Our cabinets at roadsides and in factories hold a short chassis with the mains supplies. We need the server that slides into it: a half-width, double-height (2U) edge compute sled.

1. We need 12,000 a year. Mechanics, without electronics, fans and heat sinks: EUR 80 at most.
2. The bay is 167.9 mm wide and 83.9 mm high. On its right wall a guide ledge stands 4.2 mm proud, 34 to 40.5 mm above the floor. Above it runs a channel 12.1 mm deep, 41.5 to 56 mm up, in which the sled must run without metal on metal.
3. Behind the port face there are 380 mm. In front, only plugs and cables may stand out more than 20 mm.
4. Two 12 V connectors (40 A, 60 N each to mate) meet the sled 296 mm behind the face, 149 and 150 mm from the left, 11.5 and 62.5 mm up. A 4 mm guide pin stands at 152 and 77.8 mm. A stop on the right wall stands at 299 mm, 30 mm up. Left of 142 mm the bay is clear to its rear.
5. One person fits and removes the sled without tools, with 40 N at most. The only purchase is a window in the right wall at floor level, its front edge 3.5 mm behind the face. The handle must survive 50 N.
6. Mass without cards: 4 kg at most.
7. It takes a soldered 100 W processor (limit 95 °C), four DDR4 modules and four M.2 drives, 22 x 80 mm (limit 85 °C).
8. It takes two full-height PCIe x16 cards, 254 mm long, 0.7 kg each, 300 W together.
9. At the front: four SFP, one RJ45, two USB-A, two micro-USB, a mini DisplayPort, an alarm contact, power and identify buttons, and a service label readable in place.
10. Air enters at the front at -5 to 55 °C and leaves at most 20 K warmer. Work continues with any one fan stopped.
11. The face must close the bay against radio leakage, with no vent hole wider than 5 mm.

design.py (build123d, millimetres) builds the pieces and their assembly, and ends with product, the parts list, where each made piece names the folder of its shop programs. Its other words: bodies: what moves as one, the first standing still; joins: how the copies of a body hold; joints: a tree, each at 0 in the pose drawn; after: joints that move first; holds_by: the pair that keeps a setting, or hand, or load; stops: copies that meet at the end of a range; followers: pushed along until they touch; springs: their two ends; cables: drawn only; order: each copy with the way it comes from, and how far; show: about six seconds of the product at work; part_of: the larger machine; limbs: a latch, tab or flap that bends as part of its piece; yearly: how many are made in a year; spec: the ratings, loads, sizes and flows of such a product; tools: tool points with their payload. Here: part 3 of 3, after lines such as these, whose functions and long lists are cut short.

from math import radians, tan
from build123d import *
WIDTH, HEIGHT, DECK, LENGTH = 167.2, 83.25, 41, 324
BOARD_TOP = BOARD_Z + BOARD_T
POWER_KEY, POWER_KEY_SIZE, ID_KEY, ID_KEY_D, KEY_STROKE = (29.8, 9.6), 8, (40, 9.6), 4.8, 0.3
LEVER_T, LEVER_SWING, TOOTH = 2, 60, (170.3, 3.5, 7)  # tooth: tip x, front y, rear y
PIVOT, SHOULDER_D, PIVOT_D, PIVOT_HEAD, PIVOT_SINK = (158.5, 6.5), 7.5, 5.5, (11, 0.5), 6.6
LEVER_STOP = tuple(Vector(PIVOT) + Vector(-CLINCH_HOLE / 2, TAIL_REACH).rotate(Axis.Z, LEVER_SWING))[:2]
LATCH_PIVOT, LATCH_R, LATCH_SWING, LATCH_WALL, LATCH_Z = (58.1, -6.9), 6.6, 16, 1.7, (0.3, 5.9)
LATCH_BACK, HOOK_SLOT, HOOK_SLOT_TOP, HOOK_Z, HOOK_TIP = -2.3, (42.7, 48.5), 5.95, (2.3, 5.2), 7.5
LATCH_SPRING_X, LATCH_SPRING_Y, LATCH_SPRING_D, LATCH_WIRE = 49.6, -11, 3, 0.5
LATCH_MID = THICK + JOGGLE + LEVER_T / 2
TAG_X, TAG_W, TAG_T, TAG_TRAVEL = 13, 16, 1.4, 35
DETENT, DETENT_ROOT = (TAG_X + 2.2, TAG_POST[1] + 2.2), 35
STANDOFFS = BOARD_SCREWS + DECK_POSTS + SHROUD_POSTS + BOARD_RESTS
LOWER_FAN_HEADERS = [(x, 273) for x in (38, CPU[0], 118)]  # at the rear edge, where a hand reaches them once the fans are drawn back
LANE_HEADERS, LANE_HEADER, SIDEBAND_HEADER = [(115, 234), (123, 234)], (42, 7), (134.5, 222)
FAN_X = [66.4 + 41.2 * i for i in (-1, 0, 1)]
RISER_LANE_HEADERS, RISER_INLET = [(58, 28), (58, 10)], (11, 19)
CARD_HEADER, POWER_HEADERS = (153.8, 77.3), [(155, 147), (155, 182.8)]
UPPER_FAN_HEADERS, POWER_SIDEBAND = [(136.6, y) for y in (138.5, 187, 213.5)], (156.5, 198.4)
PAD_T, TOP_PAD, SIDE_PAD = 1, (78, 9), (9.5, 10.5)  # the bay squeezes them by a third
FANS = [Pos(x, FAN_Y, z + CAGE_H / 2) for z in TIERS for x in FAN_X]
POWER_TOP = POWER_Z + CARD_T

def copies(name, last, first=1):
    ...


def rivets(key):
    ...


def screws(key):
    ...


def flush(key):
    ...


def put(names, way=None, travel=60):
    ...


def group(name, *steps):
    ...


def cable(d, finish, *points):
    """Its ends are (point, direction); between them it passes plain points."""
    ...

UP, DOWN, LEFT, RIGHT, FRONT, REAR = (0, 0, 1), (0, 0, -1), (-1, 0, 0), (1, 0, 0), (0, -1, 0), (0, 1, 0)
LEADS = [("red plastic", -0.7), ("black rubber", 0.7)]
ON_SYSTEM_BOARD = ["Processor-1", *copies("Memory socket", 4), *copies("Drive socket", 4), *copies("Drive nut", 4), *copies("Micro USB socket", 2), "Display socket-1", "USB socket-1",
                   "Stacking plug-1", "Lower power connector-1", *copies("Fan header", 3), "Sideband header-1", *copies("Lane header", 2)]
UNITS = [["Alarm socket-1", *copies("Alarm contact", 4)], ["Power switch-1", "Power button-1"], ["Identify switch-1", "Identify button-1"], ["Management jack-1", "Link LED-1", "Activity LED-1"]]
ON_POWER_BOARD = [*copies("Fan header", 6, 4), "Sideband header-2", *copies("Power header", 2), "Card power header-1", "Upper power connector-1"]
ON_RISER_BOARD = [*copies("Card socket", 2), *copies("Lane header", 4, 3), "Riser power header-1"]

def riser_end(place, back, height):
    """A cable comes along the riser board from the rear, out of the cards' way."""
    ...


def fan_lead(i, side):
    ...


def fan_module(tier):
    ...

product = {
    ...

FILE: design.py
    "joints": [
        {"name": "lever", "type": "hinge", "on": "sled", "moves": "lever", "at": [*PIVOT, 2], "axis": UP, "range": [0, LEVER_SWING], "after": {"latch": LATCH_SWING}, "holds_by": ["Latch-1", "Lower panel-1"]},
        {"name": "latch", "type": "hinge", "on": "lever", "moves": "latch", "at": [*LATCH_PIVOT, LATCH_MID], "axis": UP, "range": [0, LATCH_SWING]},
        {"name": "tag", "type": "slide", "on": "sled", "moves": "tag", "at": [TAG_X, 0, 1.7], "axis": FRONT, "range": [0, TAG_TRAVEL], "holds_by": ["Information tag-1", "Board standoff-1"]},
        *[{"name": name, "type": "slide", "on": "sled", "moves": name, "at": [x, 3, z], "axis": REAR, "range": [0, KEY_STROKE]}
          for name, (x, z) in (("power button", POWER_KEY), ("identify button", ID_KEY))],
        *[{"name": f"fan {i}", "type": "hinge", "on": "sled", "moves": f"rotor {i}", "at": list((place * Pos(Y=30)).position), "axis": REAR} for i, place in enumerate(FANS, 1)],
    ],
    "stops": [{"joint": "lever", "at": 0, "between": ["Ejector lever-1", "Lower panel-1"]}, {"joint": "lever", "at": LEVER_SWING, "between": ["Ejector lever-1", f"Board standoff-{STANDOFFS.index(LEVER_STOP) + 1}"]},
              *[{"joint": "latch", "at": at, "between": ["Latch-1", "Ejector lever-1"]} for at in (0, LATCH_SWING)],
              {"joint": "tag", "at": 0, "between": ["Information tag-1", "Lower tray-1"]}, {"joint": "tag", "at": TAG_TRAVEL, "between": ["Information tag-1", "Board standoff-1"]}],
    "limbs": [{"name": "detent", "of": "Information tag-1", "box": [[TAG_X + 1, DETENT[1] - 1.3, 0.5], [DETENT[0] + 3.7, DETENT_ROOT, 3]], "at": [DETENT[0] + 1.6, DETENT_ROOT, 1.7], "axis": UP, "range": [0, 3]}],
    "followers": [{"joint": "detent", "between": ["detent", "Board standoff-1"], "toward": -1}],
    "springs": [{"copy": "Latch spring-1", "from": ["lever", [LATCH_SPRING_X, LATCH_SPRING_Y, LATCH_MID]], "to": ["latch", [LATCH_SPRING_X, LATCH_BACK, LATCH_MID]]}],

    "cables": [
        *[cable(1.2, finish, fan_lead(i, side), *[(FAN_X[i] + dx, v, z + side) for dx, v, z in ((12, 279, 33), (-6, 276, 33), (-9, 266, 29), (6, 263, 26))], ((x, y + side, BOARD_TOP + 5), DOWN))
          for i, (x, y) in enumerate(LOWER_FAN_HEADERS) for finish, side in LEADS],  # the loop lets the fans be drawn back and unplugged
        *[cable(1.2, finish, fan_lead(3 + i, side), *[(u, v, z + 3 * i + side) for u, v, z in ((FAN_X[i] + 20, 279, 62), (128, 278, 58), (131, 262, 58), (131, 241, 59), (131, y + 14, 64))],
                ((x, y + side, POWER_TOP + 5), DOWN)) for i, (x, y) in enumerate(UPPER_FAN_HEADERS[::-1]) for finish, side in LEADS],
        cable(4, "black rubber", ((*POWER_HEADERS[1], POWER_TOP + 9), UP), (150, 196, 71), (138, 224, 66), (135.5, 240, 64), (133, 253, 69), (124, 257, 68), (115.5, 248, 62), riser_end(RISER_INLET, 9, 3.7)),
        *[cable(3.5, "black rubber", ((*low, BOARD_TOP + 8), UP), *way, riser_end(high, 20, 6))
          for low, high, way in zip(LANE_HEADERS, RISER_LANE_HEADERS, ([(113.5, 219, 40), (112.6, 209, 62)], [(119, 220, 29), (112.6, 207, 44)]))],
        cable(2, "black rubber", ((*SIDEBAND_HEADER, BOARD_TOP + 5), UP), (121, 227, 35), (115, 231, 44), (117, 248, 51), (124, 257, 52), (133, 253, 53), (135, 240, 60), (137, 228, 60), (148, 214, 61),
              ((*POWER_SIDEBAND, POWER_TOP + 5), DOWN)),
    ],
    "order": [  # cables are plugged in on the way
        put("Lower tray-1"), put([*copies("Board standoff", len(STANDOFFS)), *copies("Keyhole pin", 2)], DOWN, 10),
        put("Insulator-1", UP), put("Information tag-1", UP), put("Lower panel-1", UP),
        put(rivets("lower right"), RIGHT, 10), put(rivets("lower left"), LEFT, 10), put(rivets("floor"), DOWN, 10),
        group("latch", put("Latch-1"), put("Latch spring-1", FRONT, 15)),
        group("lever", put("Ejector lever-1"), put("@latch", REAR, 30), put("Latch pin-1", UP, 10)),
        {"put": ["@lever"], "path": [[-2.3, -2.2, 0], [0, -30, 0]]}, put("Wave washer-1", UP, 10), put("Pivot rivet-1", UP, 10),
        group("sink", put("Heat sink base-1"), put("Heat sink fins-1", UP), put("Thermal pad-1", DOWN, 10)),
        group("backplate", put("Backplate-1"), put(copies("Backplate standoff", 4), DOWN, 10), put("Backplate film-1", UP, 10)),
        group("network", put("Network board-1"), put(copies("SFP cage", 4), UP, 20), put("Stacking socket-1", DOWN, 20)),
        group("system", put("System board-1"), put(ON_SYSTEM_BOARD, UP), *[put(unit, UP) for unit in UNITS],
              {"put": copies("Drive", 4), "path": [[0, 5, 0], [0, 0, 40]]}, put(copies("Drive screw, nylon patch", 4), UP), put(copies("Drive heat sink", 4), UP),
              put("@backplate", DOWN, 10), put("@sink", UP), put(copies("Sink spring", 4), UP), put(copies("Sink screw", 4), UP),
              put(copies("Network post", 4), UP), put(screws("under posts"), DOWN, 10), put("@network", UP), put(screws("network"), UP)),
        {"put": ["@system"], "path": [[0, 11, 0], [0, 0, 60]]}, put(flush("backplate"), DOWN, 10), put(screws("system"), UP), put(copies("Memory module", 4), UP),
        put([*copies("Deck post", 4), *copies("Shroud post", 2)], UP), put("Air shroud-1", UP), put(screws("shroud"), UP), put("Air dam-1", REAR, 40), put("Seam shielding pad-1", UP, 10),
        group("power", put("Power board-1"), put(ON_POWER_BOARD, UP, 20)),
        group("deck", put("Upper tray-1"), put([*copies("Power board standoff", 4), *copies("Keyhole pin", 4, 3)], DOWN, 10), put(copies("Rail standoff", 3), UP, 10),
              put("Stiffener-1", UP, 20), put("Upper panel-1", FRONT), put(rivets("stiffener") + rivets("panel"), RIGHT, 20), put("Side rail-1", RIGHT, 30), put(copies("Shoulder screw", 3), UP),
              put("Guide block-1", UP), put(copies("Long rivet", 4, 3), REAR, 20), put(copies("Long rivet", 6, 5), DOWN, 10),
              {"put": ["@power"], "path": [[0, -27, 0], [0, 0, 21], [0, 9, 0], [0, 0, 40]]}, put(copies("Board thumb screw", 4), UP)),
        put("@deck", UP), put(flush("tie"), LEFT, 10), put("Deck screw-1", UP),
        group("riser board", put("Riser board-1"), put(ON_RISER_BOARD, LEFT, 20)),
        group("riser", put("Riser bracket-1"), put(copies("Riser standoff", 4), RIGHT, 20), put("Edge guard-1", REAR, 10), put("Riser cover-1", UP, 10), put(rivets("cover"), UP, 10),
              put("Card holder-1", DOWN), put(copies("Long rivet", 2), UP, 10), put("@riser board", LEFT, 120), put(screws("riser"), LEFT, 120), put(copies("Cable clip", 2), RIGHT, 20)),
        {"put": ["@riser"], "path": [[0, 0.9, 0], [0, 0, 60]]}, put([*copies("Deck screw", 3, 2), "Shoulder screw-4", *flush("strip")], UP),
        put(copies("Slot blank", 2), LEFT, 140), put(copies("Blank screw, nylon patch", 2), LEFT, 20),
        group("side", put("Side cover-1"), put("Wall liner-1", RIGHT, 20)), put("@side", UP), put(flush("side"), LEFT, 10),
        *fan_module(1), *fan_module(2), put("Top shielding pad-1", UP, 10), put(copies("Side shielding pad", 2), RIGHT, 20),
    ],
    "show": [
        {"move": {"latch": LATCH_SWING}, "seconds": 0.4}, {"move": {"lever": LEVER_SWING}, "seconds": 1}, {"move": {"lever": 0}, "seconds": 1}, {"move": {"latch": 0}, "seconds": 0.3},
        {"move": {"tag": TAG_TRAVEL}, "seconds": 0.6}, {"move": {"tag": 0}, "seconds": 0.5},
        {"move": {"power button": KEY_STROKE}, "seconds": 0.2}, {"move": {"power button": 0}, "light": True, "seconds": 0.2},
        {"move": {"identify button": KEY_STROKE}, "seconds": 0.2}, {"move": {"identify button": 0}, "seconds": 0.2},
        {"move": {f"fan {i}": 1800 for i in range(1, 7)}, "seconds": 2, "steady": True},
    ],
    "spec": {
        "size": [None, None, HEIGHT + PAD_T], "volts": 12, "watts": 580, "celsius": [-5, 55],  # the height is with the free top pad
        "loads": [{"joint": "lever", "newtons": 50}, *[{"on": f"{tier} power connector-1", "newtons": 60, "way": FRONT} for tier in ("Lower", "Upper")]],
        "mates": [["SFP cage-1", "SFP cage"], ["Management jack-1", "RJ45 jack"], ["Slot blank-1", "PCIe bracket"], ["Memory module-1", "DIMM"], ["Drive-1", "M.2 card"], ["Fan-1", "fan 40"]],
        "swap": {"pull": FRONT, "grip": "Ejector lever-1", "release": "latch", "tools": False},
        "air": {"in": FRONT, "watts": 580, "rise": 15, "inlet": 55},
    },
}
